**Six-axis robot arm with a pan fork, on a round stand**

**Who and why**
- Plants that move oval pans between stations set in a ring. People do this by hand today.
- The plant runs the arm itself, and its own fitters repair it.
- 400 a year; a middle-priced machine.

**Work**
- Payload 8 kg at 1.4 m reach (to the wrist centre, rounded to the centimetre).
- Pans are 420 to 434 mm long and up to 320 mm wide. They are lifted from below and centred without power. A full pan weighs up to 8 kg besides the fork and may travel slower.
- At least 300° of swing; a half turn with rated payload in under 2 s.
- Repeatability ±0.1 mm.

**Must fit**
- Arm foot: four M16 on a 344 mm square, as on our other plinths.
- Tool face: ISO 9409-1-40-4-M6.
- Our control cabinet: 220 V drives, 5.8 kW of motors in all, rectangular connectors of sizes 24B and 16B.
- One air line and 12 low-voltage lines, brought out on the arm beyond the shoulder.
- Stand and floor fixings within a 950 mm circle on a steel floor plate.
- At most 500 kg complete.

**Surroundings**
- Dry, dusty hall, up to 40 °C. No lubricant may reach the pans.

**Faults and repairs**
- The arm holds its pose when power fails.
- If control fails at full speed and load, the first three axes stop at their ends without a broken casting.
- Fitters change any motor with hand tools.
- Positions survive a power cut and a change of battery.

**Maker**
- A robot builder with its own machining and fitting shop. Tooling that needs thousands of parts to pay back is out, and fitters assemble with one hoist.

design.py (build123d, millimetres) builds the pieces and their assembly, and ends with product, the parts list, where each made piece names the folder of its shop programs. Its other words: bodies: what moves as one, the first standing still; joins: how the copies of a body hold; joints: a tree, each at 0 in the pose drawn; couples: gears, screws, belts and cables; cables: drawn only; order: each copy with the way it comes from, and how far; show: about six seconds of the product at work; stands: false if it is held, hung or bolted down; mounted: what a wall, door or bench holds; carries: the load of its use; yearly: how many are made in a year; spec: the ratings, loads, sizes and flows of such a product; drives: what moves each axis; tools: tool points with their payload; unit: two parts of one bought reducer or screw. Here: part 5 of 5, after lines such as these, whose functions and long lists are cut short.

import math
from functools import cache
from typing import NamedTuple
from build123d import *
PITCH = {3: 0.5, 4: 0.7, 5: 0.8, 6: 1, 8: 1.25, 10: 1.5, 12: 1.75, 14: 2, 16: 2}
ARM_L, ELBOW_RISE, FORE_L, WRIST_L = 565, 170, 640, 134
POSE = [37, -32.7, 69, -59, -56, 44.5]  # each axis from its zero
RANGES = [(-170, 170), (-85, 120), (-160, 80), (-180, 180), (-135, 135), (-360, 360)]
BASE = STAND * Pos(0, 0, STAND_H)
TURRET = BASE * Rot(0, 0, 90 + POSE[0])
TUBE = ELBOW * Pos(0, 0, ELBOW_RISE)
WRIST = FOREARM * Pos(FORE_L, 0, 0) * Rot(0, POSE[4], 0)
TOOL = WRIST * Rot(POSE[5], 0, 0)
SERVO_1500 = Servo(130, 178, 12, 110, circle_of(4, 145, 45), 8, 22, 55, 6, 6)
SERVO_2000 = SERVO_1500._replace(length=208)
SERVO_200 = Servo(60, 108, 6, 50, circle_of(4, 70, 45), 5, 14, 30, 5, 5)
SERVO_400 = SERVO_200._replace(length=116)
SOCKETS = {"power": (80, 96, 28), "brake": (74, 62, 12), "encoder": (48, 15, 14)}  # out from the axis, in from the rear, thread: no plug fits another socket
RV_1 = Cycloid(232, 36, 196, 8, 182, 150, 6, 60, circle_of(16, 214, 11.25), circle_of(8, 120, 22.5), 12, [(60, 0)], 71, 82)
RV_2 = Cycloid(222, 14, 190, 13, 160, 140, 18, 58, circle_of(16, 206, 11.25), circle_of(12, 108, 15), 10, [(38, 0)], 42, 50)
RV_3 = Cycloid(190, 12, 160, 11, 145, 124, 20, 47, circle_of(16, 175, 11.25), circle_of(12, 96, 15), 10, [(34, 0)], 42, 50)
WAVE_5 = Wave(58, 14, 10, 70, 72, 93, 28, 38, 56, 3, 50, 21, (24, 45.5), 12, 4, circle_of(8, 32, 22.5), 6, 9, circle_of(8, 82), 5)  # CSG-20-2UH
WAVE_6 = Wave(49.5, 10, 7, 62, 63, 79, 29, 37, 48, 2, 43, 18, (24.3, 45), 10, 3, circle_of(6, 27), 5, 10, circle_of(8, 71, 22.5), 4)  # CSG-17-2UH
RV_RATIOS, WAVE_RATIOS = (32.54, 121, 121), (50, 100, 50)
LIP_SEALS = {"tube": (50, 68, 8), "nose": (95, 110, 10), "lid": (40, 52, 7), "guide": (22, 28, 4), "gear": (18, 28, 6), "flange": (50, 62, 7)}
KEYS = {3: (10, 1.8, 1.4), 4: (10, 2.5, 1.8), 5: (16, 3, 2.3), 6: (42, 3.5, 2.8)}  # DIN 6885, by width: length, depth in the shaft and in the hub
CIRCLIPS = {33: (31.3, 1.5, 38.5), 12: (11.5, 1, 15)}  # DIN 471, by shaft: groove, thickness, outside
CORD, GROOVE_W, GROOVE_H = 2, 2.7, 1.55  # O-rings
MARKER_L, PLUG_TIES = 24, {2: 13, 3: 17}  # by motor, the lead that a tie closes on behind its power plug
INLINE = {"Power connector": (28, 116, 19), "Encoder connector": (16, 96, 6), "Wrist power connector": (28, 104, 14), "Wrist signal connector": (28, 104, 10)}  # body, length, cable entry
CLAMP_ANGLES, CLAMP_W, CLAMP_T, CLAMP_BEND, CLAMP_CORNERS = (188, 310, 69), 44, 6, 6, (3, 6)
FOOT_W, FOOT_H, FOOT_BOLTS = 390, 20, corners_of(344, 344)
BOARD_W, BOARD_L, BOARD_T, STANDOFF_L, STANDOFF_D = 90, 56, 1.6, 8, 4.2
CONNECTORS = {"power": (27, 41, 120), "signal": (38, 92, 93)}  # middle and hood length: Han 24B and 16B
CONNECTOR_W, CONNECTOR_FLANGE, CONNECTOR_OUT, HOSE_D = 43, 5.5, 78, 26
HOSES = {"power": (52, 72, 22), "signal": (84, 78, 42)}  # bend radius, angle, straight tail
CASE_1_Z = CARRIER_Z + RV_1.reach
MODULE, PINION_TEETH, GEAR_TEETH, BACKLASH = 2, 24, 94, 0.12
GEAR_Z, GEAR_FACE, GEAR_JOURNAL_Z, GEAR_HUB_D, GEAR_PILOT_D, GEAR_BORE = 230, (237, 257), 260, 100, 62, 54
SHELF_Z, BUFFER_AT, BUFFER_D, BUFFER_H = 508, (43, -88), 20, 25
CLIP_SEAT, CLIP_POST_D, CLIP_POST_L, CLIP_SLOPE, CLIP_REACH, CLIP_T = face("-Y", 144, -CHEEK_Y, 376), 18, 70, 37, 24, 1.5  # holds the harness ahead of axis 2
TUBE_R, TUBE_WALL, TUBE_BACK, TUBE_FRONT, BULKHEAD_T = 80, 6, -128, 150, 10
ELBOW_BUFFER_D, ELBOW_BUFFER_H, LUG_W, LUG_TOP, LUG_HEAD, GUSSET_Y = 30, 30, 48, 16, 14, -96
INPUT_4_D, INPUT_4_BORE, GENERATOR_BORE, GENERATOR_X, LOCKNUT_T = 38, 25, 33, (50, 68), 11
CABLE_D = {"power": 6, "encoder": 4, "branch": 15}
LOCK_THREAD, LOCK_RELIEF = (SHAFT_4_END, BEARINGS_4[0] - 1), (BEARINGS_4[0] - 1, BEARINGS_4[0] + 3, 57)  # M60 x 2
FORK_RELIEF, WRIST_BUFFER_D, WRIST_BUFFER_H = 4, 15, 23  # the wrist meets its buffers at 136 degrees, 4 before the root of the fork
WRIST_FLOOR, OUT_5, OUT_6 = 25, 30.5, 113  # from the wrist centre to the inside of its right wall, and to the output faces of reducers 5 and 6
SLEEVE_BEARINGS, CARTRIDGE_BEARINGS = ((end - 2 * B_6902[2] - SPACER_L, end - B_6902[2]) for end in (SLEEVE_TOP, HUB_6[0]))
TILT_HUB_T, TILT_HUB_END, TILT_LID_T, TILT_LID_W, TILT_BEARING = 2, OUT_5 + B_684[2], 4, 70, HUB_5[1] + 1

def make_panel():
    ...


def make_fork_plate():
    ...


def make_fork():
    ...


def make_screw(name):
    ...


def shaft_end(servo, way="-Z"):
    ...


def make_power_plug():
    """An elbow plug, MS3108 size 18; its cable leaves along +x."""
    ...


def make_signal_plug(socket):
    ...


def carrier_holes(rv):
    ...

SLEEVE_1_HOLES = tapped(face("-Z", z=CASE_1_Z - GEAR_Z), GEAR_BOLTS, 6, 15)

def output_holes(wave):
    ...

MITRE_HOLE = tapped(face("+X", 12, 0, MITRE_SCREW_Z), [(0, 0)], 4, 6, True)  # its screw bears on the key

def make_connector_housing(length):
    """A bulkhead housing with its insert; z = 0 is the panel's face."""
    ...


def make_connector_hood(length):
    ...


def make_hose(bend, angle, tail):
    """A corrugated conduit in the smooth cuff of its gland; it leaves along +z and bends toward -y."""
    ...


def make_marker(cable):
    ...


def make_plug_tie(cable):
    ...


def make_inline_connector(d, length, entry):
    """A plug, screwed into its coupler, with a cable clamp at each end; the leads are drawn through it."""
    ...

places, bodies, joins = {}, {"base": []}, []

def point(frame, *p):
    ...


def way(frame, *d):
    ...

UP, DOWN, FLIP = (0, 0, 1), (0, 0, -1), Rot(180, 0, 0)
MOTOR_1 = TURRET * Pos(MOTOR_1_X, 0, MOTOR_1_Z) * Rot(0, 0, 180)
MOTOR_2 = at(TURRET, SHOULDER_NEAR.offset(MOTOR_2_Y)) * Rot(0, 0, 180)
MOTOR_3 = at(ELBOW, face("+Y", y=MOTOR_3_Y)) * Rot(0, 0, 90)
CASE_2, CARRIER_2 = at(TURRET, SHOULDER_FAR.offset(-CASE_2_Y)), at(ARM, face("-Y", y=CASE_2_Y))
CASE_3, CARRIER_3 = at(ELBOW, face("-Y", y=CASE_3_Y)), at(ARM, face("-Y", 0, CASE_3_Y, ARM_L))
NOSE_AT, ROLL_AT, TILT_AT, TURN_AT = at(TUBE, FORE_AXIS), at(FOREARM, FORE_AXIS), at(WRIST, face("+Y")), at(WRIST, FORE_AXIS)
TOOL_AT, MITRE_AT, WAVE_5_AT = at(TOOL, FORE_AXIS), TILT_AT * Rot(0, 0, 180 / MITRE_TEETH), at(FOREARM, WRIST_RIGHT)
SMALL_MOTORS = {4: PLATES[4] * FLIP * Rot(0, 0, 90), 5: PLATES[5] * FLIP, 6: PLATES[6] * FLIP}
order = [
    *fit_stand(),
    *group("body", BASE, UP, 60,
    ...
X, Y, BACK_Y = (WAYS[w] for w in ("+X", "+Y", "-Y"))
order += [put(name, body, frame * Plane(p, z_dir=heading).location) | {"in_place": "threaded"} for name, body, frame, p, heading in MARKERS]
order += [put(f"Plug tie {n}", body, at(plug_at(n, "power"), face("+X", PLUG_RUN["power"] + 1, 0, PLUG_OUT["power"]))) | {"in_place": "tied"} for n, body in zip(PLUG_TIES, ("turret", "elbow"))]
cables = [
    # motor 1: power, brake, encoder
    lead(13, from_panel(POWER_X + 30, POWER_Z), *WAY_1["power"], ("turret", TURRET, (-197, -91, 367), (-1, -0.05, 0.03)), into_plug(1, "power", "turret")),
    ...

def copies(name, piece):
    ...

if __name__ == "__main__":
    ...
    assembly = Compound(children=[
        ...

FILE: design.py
        *copies("Screw M3x6", make_screw("ISO4762 M3x6")),  # Screw M3x6
        *copies("Encoder plug", make_signal_plug("encoder")),  # Encoder plug
        *copies("Brake plug", make_signal_plug("brake")),  # Brake plug
        *copies("Power plug", make_power_plug()),  # Power plug
        *copies("Panel", make_panel()),  # Panel
        *copies("Button screw M4x12", make_screw("ISO7380 M4x12")),  # Button screw M4x12
        *copies("Housing 24B", make_connector_housing(CONNECTORS["power"][2])),  # Housing 24B
        *copies("Hood 24B", make_connector_hood(CONNECTORS["power"][2])),  # Hood 24B
        *copies("Screw M4x10", make_screw("ISO4762 M4x10")),  # Screw M4x10
        *copies("Hose 24B", make_hose(*HOSES["power"])),  # Hose 24B
        *copies("Housing 16B", make_connector_housing(CONNECTORS["signal"][2])),  # Housing 16B
        *copies("Hood 16B", make_connector_hood(CONNECTORS["signal"][2])),  # Hood 16B
        *copies("Hose 16B", make_hose(*HOSES["signal"])),  # Hose 16B
        *copies("Fork plate", make_fork_plate()),  # Fork plate
        *copies("Fork", make_fork()),  # Fork
        *copies("Cable marker", make_marker(5)),  # Cable marker
        *copies("Plug tie 2", make_plug_tie(PLUG_TIES[2])),  # Plug tie 2
        *copies("Plug tie 3", make_plug_tie(PLUG_TIES[3])),  # Plug tie 3
        *copies("Branch marker", make_marker(CABLE_D["branch"])),  # Branch marker
        *copies("Power connector", make_inline_connector(*INLINE["Power connector"])),  # Power connector
        *copies("Encoder connector", make_inline_connector(*INLINE["Encoder connector"])),  # Encoder connector
        *copies("Wrist power connector", make_inline_connector(*INLINE["Wrist power connector"])),  # Wrist power connector
        *copies("Wrist signal connector", make_inline_connector(*INLINE["Wrist signal connector"])),  # Wrist signal connector
    ])


# ---------------------------------------------------------------- the product

ORANGE, BLUE, BLACK = "#f8552c paint", "#2b9cc4 paint", "black paint"
MADE = {  # 42CrMo4 is bought quenched and tempered, and S355 as S355MC, which bends to one thickness. The foundry treats the A356 links to T6, which is no step of its own here
    "Stand plate": ("mild steel S235", BLUE), "Clamp": ("structural steel S355", BLUE),
    "Base": ("cast iron", ORANGE), "Panel": ("mild steel S235", ORANGE), "Stop block": ("steel C45", "blackened steel"), "Stop cushion": ("rubber NBR", "black rubber"),
    "Cable tube": ("steel C45", "steel"), "Battery board": ("FR4", "green plastic"), "Battery cover": ("steel DC01", ORANGE),
    "Turret": ("ductile iron", ORANGE), "Stop pin": ("structural steel S355", "blackened steel"), "Centre gear": ("case-hardening steel 16MnCr5", "steel"), "Pinion": ("case-hardening steel 16MnCr5", "steel"), "Pinion washer": ("mild steel S235", "blackened steel"),
    "Lower arm": ("aluminium A356", ORANGE), "Stop pad": ("rubber NBR", "black rubber"), "Hub cover": ("steel DC01", ORANGE), "Arm cover": ("steel DC01", ORANGE),
    "Elbow housing": ("aluminium A356", ORANGE), "Rear cover": ("aluminium A356", ORANGE), "Rear gasket": ("rubber NBR", "black rubber"),
    "Nose": ("aluminium 6061-T6", ORANGE), "Roll shaft": ("alloy steel 42CrMo4", "steel"), "Reducer lid": ("aluminium 6061-T6", "aluminium"), "Input shaft": ("alloy steel 42CrMo4", "steel"),
    "Roll spacer": ("steel C45", "steel"), "Guide tube": ("stainless steel 304", "chrome"), "Bearing keeper": ("steel DC01", "zinc steel"),
    "Motor plate": ("mild steel S235", "zinc steel"), "Small pulley": ("aluminium 6061-T6", "aluminium"), "Large pulley": ("aluminium 6061-T6", "aluminium"), "Pulley flange": ("steel DC01", "zinc steel"),
    "Forearm": ("aluminium A356", ORANGE), "Side cover": ("aluminium A356", ORANGE), "Side gasket": ("rubber NBR", "black rubber"),
    "Wrist body": ("aluminium A356", ORANGE), "Wrist sleeve": ("steel C45", "steel"), "Bearing cartridge": ("steel C45", "steel"), "Gear shaft": ("alloy steel 42CrMo4", "steel"), "Bearing spacer": ("steel C45", "steel"),
    "Tilt hub": ("alloy steel 42CrMo4", "steel"), "Tilt shaft": ("alloy steel 42CrMo4", "steel"), "Tilt lid": ("aluminium 6061-T6", "aluminium"), "Short pulley": ("aluminium 6061-T6", "aluminium"),
    "Wrist spindle": ("alloy steel 42CrMo4", "steel"), "Output hub": ("alloy steel 42CrMo4", "steel"),
    "Wrist cap": ("aluminium 6061-T6", ORANGE), "Tool flange": ("steel C45", "blackened steel"), "Fork plate": ("mild steel S235", "#45413c paint"), "Fork": ("mild steel S235", "#45413c paint"),
}
STANDARDS = {"Screw": "ISO4762", "Floor screw": "ISO4762", "Cover screw": "ISO4762", "Button screw": "ISO7380", "Set screw": "ISO4026", "Grease plug": "ISO4026"}


def thread(male, d, pitch, start, end):
    return {"male": male, "d": d, "pitch": pitch, "from": list(start), "to": list(end)}


def threads(h):
    return [thread(False, h.d, PITCH[h.d], point(h.face.location, *p, 0), point(h.face.location, *p, -h.depth)) for p in h.spots]


def bought(name, finish, grams, material="steel", screwed=()):
    return {"bought": name, "finish": finish, "material": material, "grams": grams, **({"threads": list(screwed)} if screwed else {})}


pieces = {name: {"folder": name.lower().replace(" ", "_"), "material": material, "finish": finish} for name, (material, finish) in MADE.items()}
pieces["Roll shaft"]["threads"] = [thread(True, 60, 2, (0, 0, LOCK_THREAD[0]), (0, 0, LOCK_THREAD[1]))]
for name in places:
    kind, _, size = name.rpartition(" ")
    if kind in STANDARDS:
        pieces[name] = {"bought": f"{STANDARDS[kind]} {size}", "finish": ORANGE if kind in ("Grease plug", "Cover screw") else "zinc steel" if kind == "Button screw" else "blackened steel"}
    elif kind == "O-ring":
        pieces[name] = {"bought": f"ORING {size}x{CORD}", "material": "rubber NBR", "finish": "black rubber"}
    elif kind == "Dowel":
        pieces[name] = {"bought": f"ISO2338 {size}"}
for size, title, grams in (("6812", "ball bearing 6812-2RS 60x78x10", 104), ("7912", "angular-contact ball bearing 7912 60x85x13", 190), ("6807", "ball bearing 6807-2RS 35x47x7", 30), ("6902", "ball bearing 6902-2RS 15x28x7", 16),
                           ("6802", "ball bearing 6802-2RS 15x24x5", 7), ("684", "ball bearing 684-ZZ 4x9x4", 1)):
    pieces |= {f"Bearing {size} {ring} ring": bought(title, "steel", round(grams * share, 1)) for ring, share in (("inner", 0.35), ("outer", 0.65))}
for size, servo, rating, case, rotor in (("1.5 kW", SERVO_1500, "7.2 N m 2000 rpm (3000 at most) 7.5 A", 6300, 1700), ("2 kW", SERVO_2000, "9.5 N m 2000 rpm (3000 at most) 10 A", 7600, 2200), ("400 W", SERVO_400, "1.27 N m 3000 rpm (5000 at most) 2.8 A", 1300, 300), ("200 W", SERVO_200, "0.64 N m 3000 rpm (5000 at most) 1.6 A", 1050, 250)):
    title = f"AC servo motor {servo.frame} frame 220 V {size} {rating}, with 24 V brake of {12 if servo.frame > 100 else 1.3} N m, absolute encoder, shaft seal and thermal protector"
    sockets = [thread(True, d, 1, (out, 0, servo.length - back), (out + 9, 0, servo.length - back)) for out, back, d in SOCKETS.values()] * (servo.frame > 100)
    pieces |= {f"Servo {size} case": bought(title, BLACK, case, "aluminium", sockets), f"Servo {size} rotor": bought(title, "steel", rotor, screwed=threads(shaft_end(servo)))}
for n, rv, title, finish, grams in ((1, RV_1, "hollow cycloidal reducer RV-50C size, 32.54:1, 490 N m", "#4a4426 paint", (7400, 5400, 1800)), (2, RV_2, "cycloidal reducer RV-80E size, 121:1, 784 N m", "blackened steel", (4600, 7900, 600)), (3, RV_3, "cycloidal reducer RV-40E size, 121:1, 412 N m", "blackened steel", (3200, 5600, 500))):
    pieces |= {f"Reducer {n} case": bought(title, finish, grams[0]), f"Reducer {n} carrier": bought(title, "steel", grams[1], screwed=threads(carrier_holes(rv))), f"Reducer {n} input": bought(title, "steel", grams[2], screwed=threads(SLEEVE_1_HOLES) * (n == 1))}
for n, wave, title, grams in ((5, WAVE_5, "strain wave reducer unit CSG-20-100-2UH, 100:1, 52 N m", (560, 300, 120)), (6, WAVE_6, "strain wave reducer unit CSG-17-50-2UH, 50:1, 21 N m", (380, 210, 90))):
    pieces |= {f"Reducer {n} case": bought(title, "steel", grams[0]), f"Reducer {n} output": bought(title, "steel", grams[1], screwed=threads(output_holes(wave))), f"Reducer {n} input": bought(title, "steel", grams[2])}
WAVE_4 = "strain wave reducer set size 32, big bore, 50:1, 99 N m"
pieces |= {
    "Circular spline": bought(WAVE_4, "steel", 480), "Flexspline": bought(WAVE_4, "steel", 160), "Wave generator": bought(WAVE_4, "steel", 250),
    "End washer": bought("thick washer DIN 7349 4.3x12x1.6", "steel", 1.2), "Vent ring": bought("sealing ring DIN 7603 A 4x8x1", "copper", 0.3, "copper"),
    "Mitre gear": bought("mitre gear module 1.5, 20 teeth, hardened, bore 10 with keyway", "blackened steel", 50, screwed=threads(MITRE_HOLE)),
    **{f"Circlip {shaft}": bought(f"circlip DIN 471 {shaft}x{t}", "blackened steel", grams, "spring steel") | {"flexible": True} for (shaft, (_, t, _)), grams in zip(CIRCLIPS.items(), (4, 0.5))},
    "Seal track": bought("inner ring LR 35x40x12.5, hardened to 60 HRC and plunge-ground", "steel", 27),
    **{f"Key {w}x{KEYS[w][0]}": bought(f"parallel key DIN 6885 A {w}x{w}x{KEYS[w][0]}", "steel", grams) for w, grams in ((3, 0.7), (4, 1.2), (5, 3))},
    "Locknut": bought("locknut KM12 M60x2, self-locking", "steel", 160, screwed=[thread(False, 60, 2, (0, 0, 0), (0, 0, -LOCKNUT_T))]),
    **{f"Belt {length}": bought(f"toothed belt HTD {length}-5M-9", "black rubber", round(length * 0.035), "rubber CR") for length in (280, 490, 670)},
    **{f"Lip seal {shaft}x{d}": bought(f"shaft lip seal {shaft}x{d}x{width}", "black rubber", round((d * d - shaft * shaft) * width / 800, 1), "rubber NBR") for shaft, d, width in LIP_SEALS.values()},
    "Shoulder buffer": bought(f"polyurethane buffer {BUFFER_D}x{BUFFER_H}, 95 Shore A, with M6 stud", "black rubber", 16, screwed=[thread(True, 6, 1, (0, 0, 0), (0, 0, -10))]),
    "Elbow buffer": bought(f"polyurethane buffer {ELBOW_BUFFER_D}x{ELBOW_BUFFER_H}, 95 Shore A, with M8 stud", "black rubber", 40, screwed=[thread(True, 8, 1.25, (0, 0, 0), (0, 0, -12))]),
    "Wrist buffer": bought(f"polyurethane buffer {WRIST_BUFFER_D}x{WRIST_BUFFER_H}, 95 Shore A, with M4 stud", "black rubber", 6, screwed=[thread(True, 4, 0.7, (0, 0, 0), (0, 0, -6))]),
    "Turret grommet": bought("split rubber grommet with tie collar for a 48 hole", "black rubber", 24, "rubber NBR"), "Arm grommet": bought("split rubber grommet with tie collar for a 38 hole", "black rubber", 8, "rubber NBR"),
    "Passage liner": bought("split rubber cable sleeve 24 for a 30 hole", "black rubber", 19, "rubber NBR"), "Tube bush": bought("split rubber cable bush for a 20 bore", "black rubber", 2, "rubber NBR"),
    "Harness clip": bought("lined P-clip DIN 3016 26x15", "zinc steel", 14), "Clip post": bought(f"spacer sleeve 18x6.6x{CLIP_POST_L}", "aluminium", 42, "aluminium"), "Cable tie": bought("cable tie 9 wide", "black plastic", 3, "PA6"),
    "Earth lug": bought("ring terminal M5 for 4 mm2, with toothed ring", "tin", 2, "copper"), "Lead tie": bought("cable tie 9 wide, short", "black plastic", 2, "PA6"),
    "Small plug": bought("keyed, latching encoder plug for a 60 frame servo motor, 7 poles 1 A", "black plastic", 3, "PA6"),
    "Small power plug": bought("keyed, latching power and brake plug for a 60 frame servo motor, 6 poles 9 A 250 V", "black plastic", 5, "PA6"),
    "Power connector": bought("in-line motor connector M23, keyed, 3 poles + earth 30 A 630 V and 4 poles 7 A for the brake, with adapter and gland M25", "nickel", 170, "zinc"),
    "Encoder connector": bought("in-line connector M12, keyed, 8 poles 2 A, screened through its shell", "nickel", 60, "zinc"),
    "Wrist power connector": bought("in-line connector, shell 16, keyed, 19 poles 13 A 500 V", "black plastic", 55, "PA6"),
    "Wrist signal connector": bought("in-line connector M27, keyed, 26 poles 8 A, screened through its shell", "nickel", 170, "zinc"),
    **{f"Connector clip {d}": bought(f"lined P-clip DIN 3016 {d}x15", "zinc steel", grams) for d, grams in ((28, 14), (16, 9))},
    "Tube liner": bought("flanged polyamide cable bush 40 for a 43 bore", "black plastic", 22, "PA6"),
    "Drain fitting": bought("push-in stud fitting M8 for 8 mm tube", "brass", 10, "brass", [thread(True, 8, 1.25, (0, 0, 0), (0, 0, -6))]),
    "Standoff": {"bought": f"STANDOFF M3x{STANDOFF_L}"}, "Washer": {"bought": "ISO7089 M10"}, "Plate washer": {"bought": "ISO7089 M5"},
    "Cable clamp": bought("split rubber cable clamp 32, for four cables", "black rubber", 14, "rubber NBR"), "Edge grommet": bought("split slide-in rubber grommet 15 for a U notch 20 wide", "black rubber", 4, "rubber NBR"),
    "Power plug": bought("elbow plug MS3108 size 18, 4 poles, 23 A", "#4d5238 paint", 90, "aluminium", [thread(False, 28, 1, (0, 0, 0), (0, 0, 9))]),
    "Encoder plug": bought("elbow plug M14, keyed, screened, 7 poles, 5 A", "nickel", 40, "brass", [thread(False, 14, 1, (0, 0, 0), (0, 0, 9))]),
    "Brake plug": bought("elbow plug M12, keyed, 2 poles, 5 A", "nickel", 40, "brass", [thread(False, 12, 1, (0, 0, 0), (0, 0, 9))]),
    **{f"{part} {size}": bought(f"heavy-duty connector Han {size}, {rating}, housing and hood with two latches", "#a6a8a8 paint", 230, "aluminium", [thread(False, 25, 1.5, (0, 0, CONNECTOR_OUT), (0, 0, CONNECTOR_OUT - 12))] * (part == "Hood"))
       for size, rating in (("24B", "46 poles 16 A 500 V"), ("16B", "72 poles 10 A 250 V")) for part in ("Housing", "Hood")},
    **{f"Hose {size}": bought(f"corrugated conduit 26 with gland M25, on the {use} cable", "black plastic", 90, "PA6", [thread(True, 25, 1.5, (0, 0, 0), (0, 0, -10))]) for size, use in (("24B", "power"), ("16B", "signal"))},
    "User socket": bought("panel socket M24, 12 poles 5 A, with cap", "black plastic", 30, "PA6", [thread(True, 24, 1.5, (0, 0, 0), (0, 0, -16))]),
    "Grease nipple": bought("grease nipple DIN 71412 A M8", "brass", 4, "brass", [thread(True, 8, 1.25, (0, 0, 0), (0, 0, -6))]),
    "Nose nipple": bought("grease nipple DIN 71412 A M6", ORANGE, 3, screwed=[thread(True, 6, 1, (0, 0, 0), (0, 0, -6))]),
    **{f"Plug tie {n}": bought("cable tie 3 wide", "white plastic", 0.3, "PA6") for n in PLUG_TIES},
    "Cable marker": bought("marker sleeve for a 5 mm cable", "white plastic", 1, "PVC"), "Branch marker": bought("marker sleeve for a 15 mm cable", "white plastic", 2, "PVC"),
    "Socket nut": bought("panel nut M24x1.5", "black plastic", 3, "PA6", [thread(False, 24, 1.5, (0, 0, 0), (0, 0, 5))]),
    "Air fitting": bought("bulkhead push-in fitting for 6 mm tube", "brass", 18, "brass", [thread(True, 12, 1, (0, 0, 0), (0, 0, -16))]),
    "Fitting nut": bought("panel nut M12x1", "brass", 5, "brass", [thread(False, 12, 1, (0, 0, 0), (0, 0, 5))]),
    "Warning sign": bought("self-adhesive warning sign 48x24, 'Arm falls: secure it before removing this motor'", "#f2c200 paint", 0.8, "PVC"),
}


def hinge(name, on, moves, frame, axis, n=None):
    return {"name": name, "type": "hinge", "on": on, "moves": moves, "at": point(frame, 0, 0, 0), "axis": way(frame, *axis), **({"range": [v - POSE[n - 1] for v in RANGES[n - 1]]} if n else {})}


def drive(n, size, number, rated, peak, speed, **more):
    return {"joint": f"axis {n}", "by": [f"Servo {size} case-{number}", f"Servo {size} rotor-{number}"], "rated": rated, "peak": peak, "speed": speed, "brake": True, **more}


def pulley_on(body):
    return next(name for name in bodies[body] if "pulley-" in name)


CYCLE = [(0.5, (0, 11, 6, 7, -9, -16)), (0.7, (16, 36, -15, 25, -6, -27)), (0.6, (16, 20, -29, 7, 17, 0)), (1.8, (-164, 39, -48, 109, 17, -87)),
         (0.6, (-164, 55, -35, 92, -5, -62)), (0.6, (-153, 36, -12, 102, -12, -64)), (1.5, (0, 0, 0, 0, 0, 0))]
product = {
    "name": "Six-axis industrial robot arm, 8 kg, with fork and stand",
    "yearly": 400,
    "pieces": pieces,
    "bodies": bodies,
    "joins": joins,

    "joints": [
        hinge("axis 1", "base", "turret", BASE * Pos(0, 0, CASE_1_Z), UP, 1),
        hinge("axis 2", "turret", "arm", CASE_2, DOWN, 2),
        hinge("axis 3", "arm", "elbow", CASE_3, DOWN, 3),
        hinge("axis 4", "elbow", "forearm", TUBE * Pos(TUBE_FRONT, 0, 0), X, 4),
        hinge("axis 5", "forearm", "wrist", WRIST, Y, 5),
        hinge("axis 6", "wrist", "tool", TOOL * Pos(OUT_6 - 10, 0, 0), X, 6),
        hinge("centre gear", "turret", "centre gear", TURRET * Pos(0, 0, GEAR_JOURNAL_Z), UP),
        hinge("rotor 1", "turret", "rotor 1", MOTOR_1, UP),
        hinge("rotor 2", "turret", "rotor 2", MOTOR_2, UP),
        hinge("rotor 3", "elbow", "rotor 3", MOTOR_3, UP),
        hinge("input 4", "elbow", "input 4", TUBE, X),
        hinge("rotor 4", "elbow", "rotor 4", SMALL_MOTORS[4], UP),
        hinge("input 5", "forearm", "input 5", WAVE_5_AT * Pos(0, 0, TILT_BEARING), DOWN),
        hinge("rotor 5", "forearm", "rotor 5", SMALL_MOTORS[5], UP),
        hinge("input 6", "wrist", "input 6", TURN_AT * Pos(0, 0, CARTRIDGE_BEARINGS[1]), UP),
        hinge("mitre shaft", "wrist", "mitre shaft", TILT_AT * Pos(0, 0, SLEEVE_BEARINGS[1]), UP),
        hinge("rotor 6", "forearm", "rotor 6", SMALL_MOTORS[6], DOWN),
    ],
    "couples": [
        {"follows": "centre gear", "drive": "axis 1", "ratio": -RV_RATIOS[0], "between": ["Reducer 1 input-1", "Reducer 1 carrier-1"], "unit": True},
        {"follows": "rotor 1", "drive": "centre gear", "ratio": -GEAR_TEETH / PINION_TEETH, "between": ["Pinion-1", "Centre gear-1"]},
        {"follows": "rotor 2", "drive": "axis 2", "ratio": RV_RATIOS[1], "between": ["Reducer 2 input-1", "Reducer 2 carrier-1"], "unit": True},
        {"follows": "rotor 3", "drive": "axis 3", "ratio": -RV_RATIOS[2], "between": ["Reducer 3 input-1", "Reducer 3 carrier-1"], "unit": True},
        {"follows": "input 4", "drive": "axis 4", "ratio": -WAVE_RATIOS[0], "between": ["Wave generator-1", "Flexspline-1"], "unit": True},
        {"follows": "rotor 4", "drive": "input 4", "between": [pulley_on("rotor 4"), "Large pulley-1"], "belt": "Belt 280-1"},
        {"follows": "input 5", "drive": "axis 5", "ratio": -WAVE_RATIOS[1], "between": ["Reducer 5 input-1", "Reducer 5 output-1"], "unit": True},
        {"follows": "rotor 5", "drive": "input 5", "between": [pulley_on("rotor 5"), pulley_on("input 5")], "belt": "Belt 490-1"},
        {"follows": "input 6", "drive": "axis 6", "ratio": -WAVE_RATIOS[2], "between": ["Reducer 6 input-1", "Reducer 6 output-1"], "unit": True},
        {"follows": "mitre shaft", "drive": "input 6", "ratio": -1, "between": ["Mitre gear-2", "Mitre gear-1"]},
        {"follows": "rotor 6", "drive": "mitre shaft", "between": [pulley_on("rotor 6"), pulley_on("mitre shaft")], "belt": "Belt 670-1"},
    ],
    # Axes 4 and 5 are limited by their motors, with 70% and 63% of them passing belt and reducer; the other axes are limited by their reducers.
    # The peak of axis 2 is for emergency stops, in which the bearing of reducer 1 takes 2400 of its momentary 3528 N m; the ramps of 0.25 s ask 1100 N m, and 1400 of its 1764.
    # In such a stop reducer 5 takes up to 155 of its momentary 191 N m.
    "drives": [
        drive(1, "1.5 kW", 1, 490, 1225, 130), drive(2, "2 kW", 1, 784, 1960, 130), drive(3, "1.5 kW", 2, 412, 1029, 130),
        drive(4, "400 W", 1, 74, 220, 270), drive(5, "200 W", 1, 40, 82, 170), drive(6, "200 W", 2, 21, 44, 455, **{"with": "axis 5"}),
    ],
    # With the fork and the full 8 kg in its nest, axis 5 holds 36 of its 40 N m. At full speed the fork's 5 kg count as payload.
    "carries": [{"on": ["Fork-1"], "newtons": 80}],
    "tools": [{"on": "Tool flange-1", "at": point(TOOL, WRIST_L, 0, 0), "payload_kg": 8}],
    "cables": cables,
    "order": order,
    "show": [{"move": {f"axis {n + 1}": angle for n, angle in enumerate(angles)}, "seconds": seconds} for seconds, angles in CYCLE],
    "stands": False,
    "mounted": ["Stand plate-1", *(f"{name}-{k + 1}" for name in ("Clamp", "Floor screw M14x20") for k in range(len(CLAMP_ANGLES)))],
    "spec": {"grams": 411000, "volts": 220, "watts": 5800, "mates": [["Tool flange-1", "PCD 40"], ["Base-1", f"holes {2 * FOOT_BOLTS[0][0]:g}"]]},
}
